**Rib spreader for open chest surgery**

**Who needs it and why**
- Heart and lung surgeons, to force apart the ribs or a split breastbone and hold them open while both hands are busy elsewhere.
- It is a reusable instrument, worked by hand. We expect to sell 1,000 a year.

**Goals**
- Opens from shut to at least 170 mm clear between the blades, within 20 seconds.
- Shuts to a gap under 10 mm, so that both blades go into the cut together.
- Opens against 470 N and holds it, with no more than 80 N from the surgeon's hand.
- Stays open when the hand lets go, with nothing separate to lock. Settings no more than 10 mm apart.
- Presses along the whole blade at every opening, not on one end.

**Size and mass**
- Blades 80 to 110 mm long and 25 to 40 mm deep, measured from the top of the arm.
- Once set, nothing stands more than 30 mm above the arms, where it would catch sleeves and sutures.
- Nearly shut, it lies in our washing basket, 340 x 240 x 80 mm clear inside.
- No more than 1.3 kg.

**Environment**
- Blood, saline, alkaline washing, and steam at 134 °C after each use.
- Comes apart without tools, so that brushes reach the moving faces.
- Nothing can drop off during the operation.
- No edge that cuts a glove or tissue.
- It connects to no other product.

**Maker**
- A surgical instrument workshop.
- Its finishing tumblers take pieces up to 300 mm long.
- At this volume there will be no forging or pressing dies for this one pattern.

**Design reasoning**

**What the ribs ask for**

The load is 470 N, and it acts in the middle of blades about 100 mm long, far from any guide that stays outside the wound. With the blade's middle 117 mm from the guide's centreline, the guide sees 470 x 0.117 = 55 Nm. This moment shapes the instrument more than the force does.

**Keeping the blades parallel**

Two pivoted arms would be simpler. Even if they used the basket's width, with 190 mm from pivot to blade middle, each would swing asin(85/190) = 27 degrees to open 170 mm. The blades would then stand 53 degrees apart and dig in at one end. So one arm is fixed to a bar and the other slides along it.

The bar is 300 mm long, the tumbler's limit. The fixed arm takes 19 mm of it and the sliding arm's housing 66 mm. The closed blades take another 36 mm between the arms. About 179 mm of opening is left with the whole housing on the bar.

**A drive that holds by itself**

A screw holds without a lock, but 170 mm in 20 seconds, at a turn a second, needs a lead of 8.5 mm. On a 10 mm mean diameter the slope is 8.5/31.4 = 0.27, more than a friction of 0.175 can hold. A toothed pinion is quick enough but needs a pawl and its release, which must be set and cleaned.

I choose a pinion with only two pins, turned by a crank. Each half turn moves the arm one rack pitch. At 8 mm this gives 16 mm a turn and a setting every 8 mm.

The pins stand 8.8 mm apart, wider than the pitch. As the crank passes dead centre, the arm drops back about 0.4 mm until both pins bear, 19 degrees further on. From there, turning either way must first open the blades. Pins exactly one pitch apart would share the load at dead centre itself, with next to no drop to hold them.

**Room for the pins in the rack**

The pins are oblong, 3.2 by 4 mm. The gaps are 4.3 mm wide, which passes a pin's broad side. The crank's axis lies 0.8 mm inside the tooth tips, so a pin reaches 0.8 + 4.4 + 1.6 = 6.8 mm into a gap 7 mm deep. The free pin swings clear below the tips.

There are 31 gaps. The four nearest the fixed arm are never reached, because the blades meet first.

The web behind the gaps is 12.85 by 5.85 mm, with a section modulus of 161 mm³. It carries 470 N at 113 mm, or about 330 MPa. The gap roots have R1.5 corners; I estimate about 700 MPa there, and 800 at the first. Stainless steel 420 hardened to 48 HRC yields at about 1,300 MPa.

**Why the housing is long**

The load cocks the housing on the rack's edges. With all of it on the rack, its bearing points are about 60 mm apart, so each carries 470 x 126/60 = 990 N, with the lever taken from the drive pins. At a friction of 0.175 the two edges add 0.35 x 126/60 = 0.73 of the load to the drive. Half the length would double that.

The play is 0.15 mm in both directions. The mouths and the rack's free end have 0.8 mm lead-ins, so the arm finds the bar after cleaning.

**The joint that may not rock**

The fixed arm has a 20 by 6 mm slot. The rack's end is 20.03 mm high and pressed in, so the slot's ends take the moment. Its flats are 5.98 mm, 0.02 mm loose, which spares the slot's small corners. Two M4 screws keep the rack from sliding through, and their tips are peened into countersinks behind the heel.

**Arms and blades**

The shank is 19 mm wide and 4 mm thick. Where it leaves the thick base, it bends under 470 N at 67 mm: 31.5 Nm on 241 mm³, or 130 MPa. Twist adds about 95 MPa of shear. The arms bend 6 degrees toward the chest to follow it.

Each blade is 97 mm long and curls outward into a lip 2.5 mm thick that hooks behind the bone. It is bowed at R475, so its ends press less than its middle.

**A crank that lies down**

A fixed upright grip would stand well over 30 mm above the arms, and a loose key could drop off. So the handle is hinged on the pinion's head. Laid flat, its 22 mm grip clears the housing by 2 mm and tops out at 24 mm.

The pinion's front journal and a disc behind the rack both turn in the housing's 14 mm bore. The teeth lie between them, so the crank can't leave while it is in mesh. Off the rack, it lifts out.

**Making a thousand a year**

- **Arms:** investment cast in 420, which gives the curled blade in one piece without forming dies. Slot and passage have the same section, so the same broaches cut both. Both run straight through.
- **Rack:** 420, laser-cut, milled, hardened and ground. The R1.5 roots suit a 3 mm cutter. Each seat is ground to its own hardened arm.
- **Pinion and disc:** 420, turned, with the drive pins milled from the end. They are brazed and hardened in one furnace run, then both journals are ground together.
- **Handle and hinge pin:** 304, turned from bar and cut from wire. The pin must be soft enough to peen.
- **Screws:** 304, turned 1 mm too long, for peening.

The only bought items are stock, filler and the foundry's castings.

**Order of assembly**

1. Press the rack into the fixed arm, drive both screws, peen their tips and dress them flush.
2. Braze the disc to the pinion, harden, and grind the journals.
3. Set the fork over the head, push the hinge pin through, peen it and dress it flush.
4. Drop the crank into the housing.
5. Wind the sliding arm on from the rack's free end.

**Check against the brief**

- **Opening, 170 mm:** met. The last rest with the whole housing on the rack gives 175 mm unloaded. The last rest of all gives 199 mm, or about 190 mm when the bar bends at full load, with 46 mm of housing still guided.
- **20 seconds:** to be tested. 175/16 is 11 turns.
- **Shut gap under 10 mm:** met. The blade ends touch and the middles stand 5 mm apart.
- **Settings:** met, every 8 mm.
- **Holding, hand off:** missed on a rack slick with blood. A crank let go in mid-stroke should run back to a rest, but by estimate only above a friction of about 0.145. So the rack must not be oiled, and the crank should be taken to a rest before it is released. Blood can slick the rack below that and let the ribs run shut on a hand, so the sliding arm needs the pawl I had hoped to spare, sprung to drop into the rack by itself, with a release for closing that must be cleaned too. This pawl, and the thicker drive pins, longer handle and end stop that this list asks for, have still to be worked out. The model below has none of them, and its release waits for all four.
- **Opening against 470 N:** missed in part. The drive pins' roots are the weak spot. By estimate they stay below yield at normal friction, but not on a drier rack with the handle raised 45 degrees. They must be thickened to hold there too, with wider gaps and perhaps a coarser pitch, which must stay within 10 mm and asks for a longer handle still.
- **Hand force, 80 N:** missed in part. I estimate 5.4 Nm, or 64 N at the grip's middle, 85 mm out, with the handle flat, and 79 N with it 30 degrees up. At 45 degrees it is about 108 N, and on a degreased rack higher still. At the last rest, with less of the housing guided, friction raises all of these by about 15%, to 6.2 Nm and 73 N with the handle flat. Heavy loads are cranked with the handle low. The handle must be lengthened until 80 N is enough in all these cases, and its length worked out against the basket.
- **Pressure along the blade:** to be tested. Unloaded, the blades stay parallel within the play. At full load and opening the bar bends, and taking its web alone they tilt by up to 53,000 x 235/(200,000 x 1,034) = 0.060 rad, or 3.5 degrees. That shifts the load toward the blade ends nearer the rack. How much of it the blades' bow makes up must be worked out before release, and the rack's web deepened if the ribs would still press on one end.
- **Blades:** met, 97 mm long and about 32 mm deep.
- **Height once set:** met, 24 mm.
- **Basket:** met, about 300 x 215 x 64 mm at the rest next to shut.
- **Mass:** met by estimate, about 1.1 kg: arms 0.65, rack 0.23, handle and crank 0.19.
- **Cleaning without tools:** met for the rack, the passage and the crank's bearings; missed at the handle's hinge, which is peened for good. The price is that opening has no end stop, so a surgeon who winds past the last rest drives the arm off the pins. Under load the ribs would then snap shut, so the arm needs an end stop that a hand can release for cleaning. Will the buyer accept the hinge riveted, as on surgical scissors? A pin drawn by hand could drop off.
- **Nothing drops off:** missed past the last rest, where the sliding arm can be wound off the bar, crank and all, until it has its end stop. Up to there the crank is trapped, because its pins are in mesh. The two screws could work loose if they were held only by being tight. They never come out again, so their tips are peened like the hinge pin's ends.
- **Steam and washing:** to be tested. All pieces are polished stainless steel.
- **Edges:** to be tested. The arms' outer edges are rounded to R0.8, but the side edges of the teeth and the fork's edges are only broken in tumbling and polishing.
- **Workshop limits:** met. The rack is exactly 300 mm long, and no piece needs a forging or pressing die.

design.py (build123d, millimetres) builds the pieces and their assembly, and ends with product, the parts list, where each made piece names the folder of its shop programs. Its other words: bodies: what moves as one, the first standing still; joins: how the copies of a body hold; joints: a tree, each at 0 in the pose drawn; holds_by: the pair that keeps a setting, or hand, or load; stops: copies that meet at the end of a range; followers: pushed along until they touch; order: each copy with the way it comes from, and how far; show: about six seconds of the product at work; stands: false if it is held, hung or bolted down; set: formed after fitting; comes_out: pulls right out; pushed: stays until it is moved on; yearly: how many are made in a year; spec: the ratings, loads, sizes and flows of such a product.

FILE: design.py
"""Rib spreader: a fixed and a sliding arm on a toothed bar, driven by a two-pin crank."""
from math import acos, asin, cos, degrees, radians, sin, tan

from build123d import *


# Rack: along X, tooth tips on Z = 0
PASSAGE_T, PASSAGE_H, SLIDE_PLAY = 6, 20, 0.15  # the play comes off the rack
RACK_L, RACK_T, RACK_H = 300, PASSAGE_T - SLIDE_PLAY, PASSAGE_H - SLIDE_PLAY
RACK_CHAMFER, RACK_END_R = 0.4, 2
LEAD_IN = 0.8  # on the free end and in both mouths of the housing
SEAT_TIGHT, SEAT_LEAD, SEAT_ANGLE = 0.03, 1, 30  # the plain end is pressed into the heel, whose slot takes the moment
SEAT_PLAY = 0.02  # the seat is tight on its height only: its flats slip in, which spares the slot's corners
SEAT_T, SEAT_H = PASSAGE_T - SEAT_PLAY, PASSAGE_H + SEAT_TIGHT
PITCH, GAPS, FIRST_GAP = 8, 31, 35.5  # the first gap counts from the heel's inner face
GAP_W, GAP_DEPTH, ROOT_R, TIP_R = 4.3, 7, 1.5, 1

# Arms: inner face on X = 0
ARM_W, ARM_T, EDGE_R = 19, 4, 0.8
BASE_T, BASE_LOW, BASE_TOP = 13, -12, 28  # heel and housing
HEEL_R, HOUSING_L, HOUSING_R, SHOULDER_R = 2, 66, 4, 10
SWEEP_Z, CREASE_R = 60, 2  # the back sweeps from the base down to the shank
BEND_Z, BEND, BEND_R = 70, 6, 120
PASSAGE_R = 0.5  # the rack's slot goes right through the heel
FRONT, WALL, RACK_END = -BASE_T / 2, (BASE_T - PASSAGE_T) / 2, RACK_L - ARM_W

# Blades: measured along the arm from its bend
BLADE_FROM, BLADE_L, BOW_R = 10, 97, 475
CURL_AT, CURL_R, CURL_IN_R, LIP_ANGLE = 2, 13.5, 10.1, 25
LIP_T, LIP_REACH, LIP_W = 2.5, 6, 17
TAPER_R, NOSE_R, NOTCH_R = 1600, 6, 1.5
BLADE_MID = BLADE_FROM + BLADE_L / 2
BLADE_PLANE = Plane((0, FRONT, BEND_Z), x_dir=(1, 0, 0), z_dir=(0, sin(radians(BEND)), cos(radians(BEND))))

# Arm screws, M4 x 0.7: through the rack into the heel's back wall, peened there and dressed flush
SCREW_D, SCREW_PITCH, SCREW_L, THREAD_L, SCREW_PEEN, SCREW_HOLE = 4, 0.7, BASE_T, 6, 0.5, 4.3
SCREW_HEAD, SCREW_DOME, SCREW_RIM, DRIVE_W, DRIVE_DEPTH = 7, 0.8, 0.3, 1, 1.6  # countersink and slot depth
SINK_D, STAGGER_X, STAGGER_Z = SCREW_HEAD + 2 * SCREW_RIM, 3.5, 5.5
SCREWS = [(-ARM_W / 2 + k * STAGGER_X, RACK_H / 2 + k * STAGGER_Z) for k in (1, -1)]

# Pinion: along Z, the flange's underside on Z = 0
BORE_X, BORE_Z = 36, 0.8  # the axis lies just inside the tooth tips, so that the free pin clears them
BORE_D, BORE_MOUTH, JOURNAL_R, JOURNAL_PLAY = 14, 15.2, 0.5, 0.08  # the mouth clears the journal's root radius
FLANGE_D, FLANGE_T, CHAMFER = 17, 3, 0.3
HINGE_Z, HEAD_H, HEAD_PLAY = 13, 20.5, 0.2
# The drive pins stand wider than the pitch, so each half turn the crank passes dead centre and the arm drops 0.45
# until both pins bear, REST degrees further on. From there, turning either way must first spread the ribs.
PIN_D, PIN_SPACING, PIN_ROOT_R, REST = 3.2, PITCH + 0.8, 0.75, 19
PIN_FLAT = 0.8  # the pins are oblong across the line that joins them, the way that the raised handle bends them
PINS = [(-PIN_SPACING / 2, 0), (PIN_SPACING / 2, 0)]
DROOP = 18  # at rest the handle points so far away from the blades
JOURNAL_D, JOURNAL_L = BORE_D - JOURNAL_PLAY, WALL - PIN_ROOT_R  # the pins' roots lie inside the wall, clear of the teeth
DISC_T, TENON_D, TENON_HOLE = WALL - 0.1, 2.8, 2.9  # the end disc is the back journal, and the teeth trap it

# Handle: along X from its hinge
FORK_D, FORK_W, FORK_T, FORK_TIP, FORK_TIP_R, FORK_END = 24.5, 22.5, 12, -6, 5, 19
SLOT_W, SLOT_END = 10, 7.8
NECK_X, NECK_D, NECK_R, GRIP_X, GRIP_D = 26, 11, 4, 85, 22
FLAT_END = NECK_X + 1.5
HEAD_D = SLOT_W - HEAD_PLAY
HINGE_D, HINGE_HOLE, PEEN_D = 5, 5.1, 6.4  # the pin is peened and dressed flush


def make_rack():
    with BuildPart() as rack:
        with BuildSketch(Plane.YZ) as bar:
            Rectangle(RACK_T, RACK_H, align=(Align.CENTER, Align.MIN))
            chamfer(bar.vertices(), RACK_CHAMFER)
        extrude(amount=RACK_END)
        with BuildSketch(Plane.XZ) as side:
            Rectangle(RACK_END, RACK_H, align=Align.MIN)
            with Locations([(FIRST_GAP + k * PITCH, 0) for k in range(GAPS)]):
                RectangleRounded(GAP_W, 2 * GAP_DEPTH, ROOT_R, mode=Mode.SUBTRACT)
            fillet(side.vertices().group_by(Axis.Y)[0].sort_by(Axis.X)[1:], TIP_R)
            fillet(side.vertices().group_by(Axis.Y)[-1].sort_by(Axis.X)[-1], RACK_END_R)
        extrude(amount=RACK_T, both=True, mode=Mode.INTERSECT)  # tumbling also breaks the teeth's side edges
        with BuildSketch() as plan:
            Rectangle(RACK_END, RACK_T, align=(Align.MIN, Align.CENTER))
            chamfer(plan.vertices().group_by(Axis.X)[-1], LEAD_IN)
        extrude(amount=RACK_H, mode=Mode.INTERSECT)
        with BuildSketch(Plane.YZ) as seat, Locations((0, RACK_H / 2)):
            Rectangle(SEAT_T, SEAT_H)
            chamfer(seat.vertices(), RACK_CHAMFER + SLIDE_PLAY + (SEAT_TIGHT - SEAT_PLAY) / 2)
        extrude(amount=SEAT_LEAD - ARM_W)
        extrude(rack.faces().sort_by(Axis.X)[0], amount=SEAT_LEAD, taper=SEAT_ANGLE)
        with Locations(Plane.XZ), Locations(SCREWS):
            Hole(SCREW_HOLE / 2)
    return rack.part


def curl_line(flange, lip):
    """Flange end, corner and lip end of a line that lies so far under the blade's outer face."""
    a, end = radians(LIP_ANGLE), 2 * ARM_W
    corner = -CURL_AT - CURL_R / tan(a / 2) + lip / sin(a) + flange / tan(a)
    return [(end, flange), (corner, flange), (end, flange + (end - corner) * tan(a))]


def bowed(section):
    """A blade's section, swept so that the blade is slightly hollow along its length."""
    axis, half = Axis((-BOW_R, 0, 0), (0, 1, 0)), degrees(BLADE_MID / BOW_R)
    return Pos(Z=BLADE_MID) * revolve(section.rotate(axis, -half), axis, 2 * half, mode=Mode.PRIVATE)


def blade():
    """Flange, curl and lip: X outward, Y into the wound, Z along the arm."""
    with BuildSketch() as section:
        Polygon(*curl_line(0, 0)[::-1], *curl_line(ARM_T, LIP_T), align=None)
        fillet(section.vertices().sort_by(Axis.X)[0], CURL_R)
        fillet(section.vertices().sort_by(Axis.X)[0], CURL_IN_R)
    inner, tip = LIP_REACH - LIP_W - CURL_R, BLADE_FROM + BLADE_L
    taper = degrees(asin((BLADE_L - NOSE_R) / (TAPER_R - NOSE_R)))
    with BuildPart() as part:
        with BuildSketch(Plane.XZ):  # outline of the flange
            with BuildLine():
                edge = JernArc((ARM_W, BLADE_FROM), (0, 1), TAPER_R, taper)
                nose = JernArc(edge @ 1, edge % 1, NOSE_R, 90 - taper)
                Polyline(nose @ 1, (inner, tip), (inner, BLADE_FROM), edge @ 0)
            make_face()
        extrude(amount=-CURL_R)
        with BuildSketch(Plane.XZ.offset(-CURL_R)), Locations((LIP_REACH - LIP_W, BLADE_MID)):  # outline of the lip
            Ellipse(LIP_W, BLADE_L / 2)
            Rectangle(CURL_R, BLADE_L, align=(Align.MAX, Align.CENTER))
        extrude(amount=-2 * CURL_R)
        add(bowed(section.sketch), mode=Mode.INTERSECT)
    return part.part


def sharp_edges(part):
    normals = {}
    for face in part.faces():
        for edge in face.edges():
            normals.setdefault(edge, []).append(face.normal_at(edge @ 0.5))
    return [edge for edge, (a, b) in normals.items() if a.get_angle(b) > 10]


def arm(base_l, corner_r):
    """Base, shank and blade in one, with the lip toward +X and every edge rounded."""
    back = FRONT + ARM_T
    root = [(p.Y, p.Z) for p in (BLADE_PLANE.from_local_coords((0, y, BLADE_FROM)) for y in (0, ARM_T))]
    bends = [(FRONT, BEND_Z), (back, BEND_Z - ARM_T * tan(radians(BEND / 2)))]
    with BuildPart() as part:
        with BuildSketch(Plane.YZ) as side:
            with BuildLine():
                sweep_in = TangentArc((back, SWEEP_Z), (-FRONT, BASE_TOP + CREASE_R), tangent=(0, -1))
                Polyline(sweep_in @ 1, (-FRONT, BASE_LOW), (FRONT, BASE_LOW), bends[0], *root, bends[1], sweep_in @ 0)
            make_face()
            for corner, r in ((bends[0], BEND_R), (bends[1], BEND_R - ARM_T), (sweep_in @ 1, CREASE_R)):
                fillet(side.vertices().sort_by_distance(corner)[0], r)
        extrude(amount=base_l)
        with BuildSketch(Plane.XZ) as plan:
            with Locations((0, BASE_LOW)):
                Rectangle(ARM_W, BEND_Z + BLADE_L, align=Align.MIN)
                Rectangle(base_l, BASE_TOP - BASE_LOW, align=Align.MIN)
            if base_l > ARM_W:
                fillet(plan.vertices().sort_by_distance((ARM_W, BASE_TOP))[0], SHOULDER_R)
                fillet(plan.vertices().sort_by_distance((base_l, BASE_TOP))[0], corner_r)
            fillet(plan.vertices().group_by(Axis.Y)[0], corner_r)
        extrude(amount=BASE_T, both=True, mode=Mode.INTERSECT)
        add(BLADE_PLANE * blade())
        fillet(part.edges().sort_by_distance(BLADE_PLANE.from_local_coords((0, ARM_T / 2, BLADE_FROM)))[0], NOTCH_R)
        fillet(sharp_edges(part.part), EDGE_R)
    return part.part


def passage(stock=0):
    """The way for the rack, of one section in both arms."""
    with BuildPart() as way:
        with BuildSketch(Plane.YZ), Locations((0, RACK_H / 2)):
            RectangleRounded(PASSAGE_T - 2 * stock, PASSAGE_H - 2 * stock, PASSAGE_R)
        extrude(amount=HOUSING_L + 1, both=True)
    return way.part


def mouths(part):
    return [edge for face in part.faces().filter_by(Plane.YZ) for wire in face.inner_wires() for edge in wire.edges()]


def make_fixed_arm():
    with BuildPart() as part:
        add(arm(ARM_W, HEEL_R).mirror(Plane.YZ))
        add(passage(), mode=Mode.SUBTRACT)
        with Locations(Plane.XZ.offset(-FRONT)), Locations(SCREWS):
            CounterSinkHole(SCREW_HOLE / 2, SINK_D / 2, BASE_T / 2, counter_sink_angle=90)
            Hole(SCREW_D / 2, BASE_T)  # M4 in the back wall
        with Locations(Plane.XZ.offset(FRONT)), Locations(SCREWS):  # countersinks for the peened tips
            Cone(SCREW_D / 2 + SCREW_PEEN, SCREW_D / 2, SCREW_PEEN, align=(Align.CENTER, Align.CENTER, Align.MIN),
                 mode=Mode.SUBTRACT)
    return part.part


def make_sliding_arm():
    with BuildPart() as part:
        add(arm(HOUSING_L, HOUSING_R))
        add(passage(), mode=Mode.SUBTRACT)
        chamfer(mouths(part), LEAD_IN)
        with Locations(Plane.XZ.offset(-FRONT)), Locations((BORE_X, BORE_Z)):
            CounterSinkHole(BORE_D / 2, BORE_MOUTH / 2, BASE_T, counter_sink_angle=90)  # through both walls
    return part.part


def make_screw():
    """Raised countersunk head with a slot, and the tip as peened; Z = 0 is the heel's face."""
    head, shank = SCREW_HEAD / 2, SCREW_D / 2
    with BuildPart() as screw:
        with BuildSketch(Plane.XZ):
            with BuildLine():
                dome = TangentArc((0, SCREW_DOME), (head, 0), tangent=(1, 0))
                Polyline(dome @ 1, (head, -SCREW_RIM), (shank, shank - SINK_D / 2), (shank, SCREW_PEEN - SCREW_L),
                         (shank + SCREW_PEEN, -SCREW_L), (0, -SCREW_L), dome @ 0)
            make_face()
        revolve(axis=Axis.Z)
        with Locations((0, 0, SCREW_DOME)):
            Box(SINK_D, DRIVE_W, 2 * DRIVE_DEPTH, mode=Mode.SUBTRACT)
    return screw.part


def make_pinion():
    """Head, flange, front journal and both drive pins in one."""
    with BuildPart() as pinion:
        with BuildSketch(Plane.XZ) as half:
            Rectangle(FLANGE_D / 2, FLANGE_T, align=Align.MIN)
            Rectangle(HEAD_D / 2, HEAD_H - HEAD_D / 2, align=Align.MIN)
            Rectangle(JOURNAL_D / 2, JOURNAL_L, align=(Align.MIN, Align.MAX))
            fillet([half.vertices().sort_by_distance((d / 2, FLANGE_T))[0] for d in (FLANGE_D, HEAD_D)], EDGE_R)
            fillet(half.vertices().sort_by_distance((JOURNAL_D / 2, 0))[0], JOURNAL_R)
        revolve(axis=Axis.Z)
        with Locations((0, 0, HEAD_H - HEAD_D / 2)):
            Sphere(HEAD_D / 2, arc_size1=0, align=(Align.CENTER, Align.CENTER, Align.MIN))
        with Locations(Pos(Z=HINGE_Z) * Rot(Z=-REST - DROOP) * Rot(X=90)):
            Hole(HINGE_HOLE / 2, HEAD_D)
        with BuildSketch(Plane.XY.offset(-JOURNAL_L)), Locations(PINS):
            SlotCenterToCenter(PIN_FLAT, PIN_D, rotation=90)
        extrude(amount=JOURNAL_L + DISC_T - BASE_T)
        fillet(pinion.edges(Select.LAST).group_by(Axis.Z)[-1], PIN_ROOT_R)
        with BuildSketch(Plane.XY.offset(-BASE_T)), Locations(PINS):
            Circle(TENON_D / 2)
        extrude(amount=DISC_T)
    return pinion.part


def make_end_disc():
    """Sits on the pins' shoulders, behind the rack."""
    with BuildPart() as disc:
        Cylinder(JOURNAL_D / 2, DISC_T, align=(Align.CENTER, Align.CENTER, Align.MIN))
        chamfer(disc.edges().filter_by(GeomType.CIRCLE), CHAMFER)
        with Locations(PINS):
            Hole(TENON_HOLE / 2)
    return disc.part


def grip_outline():
    """The handle's turned outline, from its round end to the fork's tip."""
    neck, centre, r = Vector(NECK_X, NECK_D / 2), Vector(GRIP_X, 0), GRIP_D / 2
    touch = centre + (neck - centre).normalized().rotate(Axis.Z, -degrees(acos(r / (neck - centre).length))) * r
    with BuildLine(mode=Mode.PRIVATE) as outline:
        TangentArc((GRIP_X + r, 0), touch, tangent=(0, 1))
        FilletPolyline(touch, neck, (FORK_END, FORK_D / 2), radius=NECK_R)
        Line((FORK_END, FORK_D / 2), (FORK_TIP, FORK_D / 2))
    return outline.line


def make_handle():
    with BuildPart() as handle:
        with BuildSketch(Plane.XZ) as side:
            with Locations((FORK_TIP, 0)):
                Rectangle(FLAT_END - FORK_TIP, FORK_T, align=(Align.MIN, Align.CENTER))
            fillet(side.vertices().group_by(Axis.X)[0], FORK_TIP_R)
        extrude(amount=FORK_W / 2, both=True)
        with BuildSketch(Plane.YZ.offset(FLAT_END)):
            Circle(FORK_D / 2)
        extrude(amount=GRIP_X)
        with BuildSketch():
            with BuildLine():
                add(grip_outline())
                Polyline((FORK_TIP, FORK_D / 2), (FORK_TIP, 0), (GRIP_X + GRIP_D / 2, 0))
            make_face()
        revolve(axis=Axis.X, mode=Mode.INTERSECT)
        with BuildSketch(), Locations((FORK_TIP, 0)):
            SlotOverall(2 * (SLOT_END - FORK_TIP), SLOT_W)
        extrude(amount=FORK_T, both=True, mode=Mode.SUBTRACT)
        with Locations(Plane.XZ.offset(FORK_W / 2), Plane.ZX.offset(FORK_W / 2)):
            CounterSinkHole(HINGE_D / 2, PEEN_D / 2, FORK_W / 2, counter_sink_angle=90)
    return handle.part


def make_hinge_pin():
    """As peened into both countersinks."""
    head = (PEEN_D - HINGE_D) / 2
    with BuildPart() as pin:
        Cylinder(HINGE_D / 2, FORK_W)
        with Locations((0, 0, (FORK_W - head) / 2)):
            Cone(HINGE_D / 2, PEEN_D / 2, head)
        mirror(about=Plane.XY)
    return pin.part


def axis_x(half_turns):
    """Where the loaded pinion rests on the rack, so many half turns from the first two gaps."""
    reach = (PIN_SPACING * cos(radians(REST)) - PIN_FLAT * sin(radians(REST))) / 2
    return FIRST_GAP + PITCH * (half_turns + 1) - (GAP_W - PIN_D) / 2 - reach


POSE, SHUT, WIDE, OFF = 11, 4, GAPS - 2, GAPS
SCREW_TURNS, FLOOR = (-35, 50), 36.5
FRAME = Pos(0, 0, FLOOR)
CARRIAGE = FRAME * Pos(axis_x(POSE) - BORE_X, 0, 0)
CRANK = CARRIAGE * Pos(BORE_X, FRONT, BORE_Z) * Rot(90, 0, 0) * Rot(0, 0, REST)
HINGE = CRANK * Pos(0, 0, HINGE_Z) * Rot(0, 0, -REST - DROOP)
TURN = [180 * (SHUT - POSE) + 8.8, 180 * (OFF - POSE)]  # the blades meet just short of a rest
BLADE_REACH = CURL_AT + CURL_R + BLADE_L ** 2 / (8 * BOW_R)  # of a blade's ends, inward from its arm
SPREAD = [2 * BLADE_REACH - CARRIAGE.position.X, PITCH * (OFF - POSE)]
FOLD = [-12.3, 185.6]  # the handle meets the housing or the rack; both ends vary as the crank turns
RATING = 470  # newtons, from the ribs into the hollow of each blade
HOLLOW = BLADE_PLANE.from_local_coords((LIP_T - CURL_AT - CURL_R, CURL_R, BLADE_MID)) + FRAME.position

if __name__ == "__main__":
    screw = make_screw()
    assembly = Compound(children=[
        FRAME * make_rack(),  # Rack-1
        FRAME * make_fixed_arm(),  # Fixed arm-1
        *[FRAME * Pos(x, FRONT, z) * Rot(90, 0, turn) * screw for (x, z), turn in zip(SCREWS, SCREW_TURNS)],  # Screw
        CARRIAGE * make_sliding_arm(),  # Sliding arm-1
        CRANK * make_pinion(),  # Pinion-1
        CRANK * Pos(0, 0, -BASE_T) * make_end_disc(),  # End disc-1
        HINGE * make_handle(),  # Handle-1
        HINGE * Rot(90, 0, 0) * make_hinge_pin(),  # Hinge pin-1
    ])

HARD, SOFT = ({"material": f"stainless steel {grade}", "finish": "polished stainless steel"} for grade in (420, 304))
M4 = {"d": SCREW_D, "pitch": SCREW_PITCH}
product = {
    "name": "Rib spreader",
    "yearly": 1000,
    "pieces": {
        "Rack": {"folder": "rack", **HARD},
        "Fixed arm": {"folder": "fixed_arm", **HARD,
                      "threads": [{"male": False, **M4, "from": [x, PASSAGE_T / 2, z], "to": [x, BASE_T / 2 - SCREW_PEEN, z]} for x, z in SCREWS]},
        "Screw": {"folder": "screw", **SOFT, "set": True,
                  "threads": [{"male": True, **M4, "from": [0, 0, THREAD_L - SCREW_L], "to": [0, 0, SCREW_PEEN - SCREW_L]}]},
        "Sliding arm": {"folder": "sliding_arm", **HARD},
        "Pinion": {"folder": "pinion", **HARD},
        "End disc": {"folder": "end_disc", **HARD},
        "Handle": {"folder": "handle", **SOFT},
        "Hinge pin": {"folder": "hinge_pin", **SOFT, "set": True},
    },
    "bodies": {
        "frame": ["Rack-1", "Fixed arm-1", "Screw-1", "Screw-2"],
        "carriage": ["Sliding arm-1"],
        "lantern": ["Pinion-1", "End disc-1"],
        "lever": ["Handle-1", "Hinge pin-1"],
    },
    "joins": [["Rack-1", "Fixed arm-1", "press"],
              ["End disc-1", "Pinion-1", "braze"],  # nickel filler, in the vacuum furnace that hardens both
              ["Hinge pin-1", "Handle-1", "stake"],
              ["Screw-1", "Fixed arm-1", "stake"],
              ["Screw-2", "Fixed arm-1", "stake"]],
    "joints": [
        # The pins hold the arm past dead centre each half turn. For cleaning it is wound to the end of its range and drawn off the rack.
        {"name": "spread", "type": "slide", "on": "frame", "moves": "carriage", "at": CRANK.position, "axis": [1, 0, 0],
         "range": SPREAD, "comes_out": True, "holds_by": ["Pinion-1", "Rack-1"]},
        # Unloaded the crank swings free; under load it settles on both pins. Its journals are oiled. Off the rack it lifts out
        {"name": "crank", "type": "hinge", "on": "carriage", "moves": "lantern", "at": CRANK.position, "axis": [0, -1, 0],
         "range": TURN, "holds_by": "hand"},
        {"name": "fold", "type": "hinge", "on": "lantern", "moves": "lever", "at": HINGE.position, "axis": -HINGE.y_axis.direction,
         "range": FOLD, "holds_by": "hand"},
    ],
    "stops": [{"joint": "spread", "at": SPREAD[0], "between": ["Sliding arm-1", "Fixed arm-1"]},
              {"joint": "fold", "at": FOLD[0], "between": ["Handle-1", "Sliding arm-1"]},
              {"joint": "fold", "at": FOLD[1], "between": ["Handle-1", "Rack-1"]}],
    "followers": [{"joint": "spread", "between": ["Pinion-1", "Rack-1"], "pushed": True}],
    "order": [
        {"put": ["Fixed arm-1"]},
        {"put": ["Rack-1"], "from": [1, 0, 0], "travel": ARM_W + 1},
        {"put": ["Screw-1", "Screw-2"], "from": [0, -1, 0], "travel": SCREW_L + 1},
        {"group": "lantern", "steps": [
            {"put": ["Pinion-1"]},
            {"put": ["End disc-1"], "from": [0, 1, 0], "travel": DISC_T + 1}]},
        {"group": "crank", "steps": [
            {"put": ["@lantern"]},
            {"put": ["Handle-1"], "from": [0, -1, 0], "travel": HEAD_H},
            {"put": ["Hinge pin-1"], "from": HINGE.y_axis.direction, "travel": FORK_W + 1}]},
        {"group": "carriage", "steps": [
            {"put": ["Sliding arm-1"]},
            {"put": ["@crank"], "from": [0, -1, 0], "travel": BASE_T + 1}]},
        # The carriage is wound on from the free end, with the crank turning
        {"put": ["@carriage"], "from": [1, 0, 0], "travel": RACK_L - CARRIAGE.position.X},
    ],

    "show": [
        {"move": {"fold": 30}, "seconds": 0.5},
        {"move": {"crank": TURN[0]}, "seconds": 2, "steady": True},
        {"move": {"crank": 10 * 180}, "seconds": 4, "steady": True},
        {"move": {"fold": 0}, "seconds": 0.5},
    ],
    "stands": False,
    "spec": {
        "loads": [{"on": "Sliding arm-1", "newtons": RATING, "way": [-1, 0, 0], "at": HOLLOW + (CARRIAGE.position.X, 0, 0)},
                  {"on": "Fixed arm-1", "newtons": RATING, "way": [1, 0, 0], "at": [-HOLLOW.X, HOLLOW.Y, HOLLOW.Z]}],
        "work": [{"drive": "crank", "by": "hand", "out": "spread", "travel": axis_x(WIDE) - axis_x(SHUT), "newtons": RATING}],
    },
}
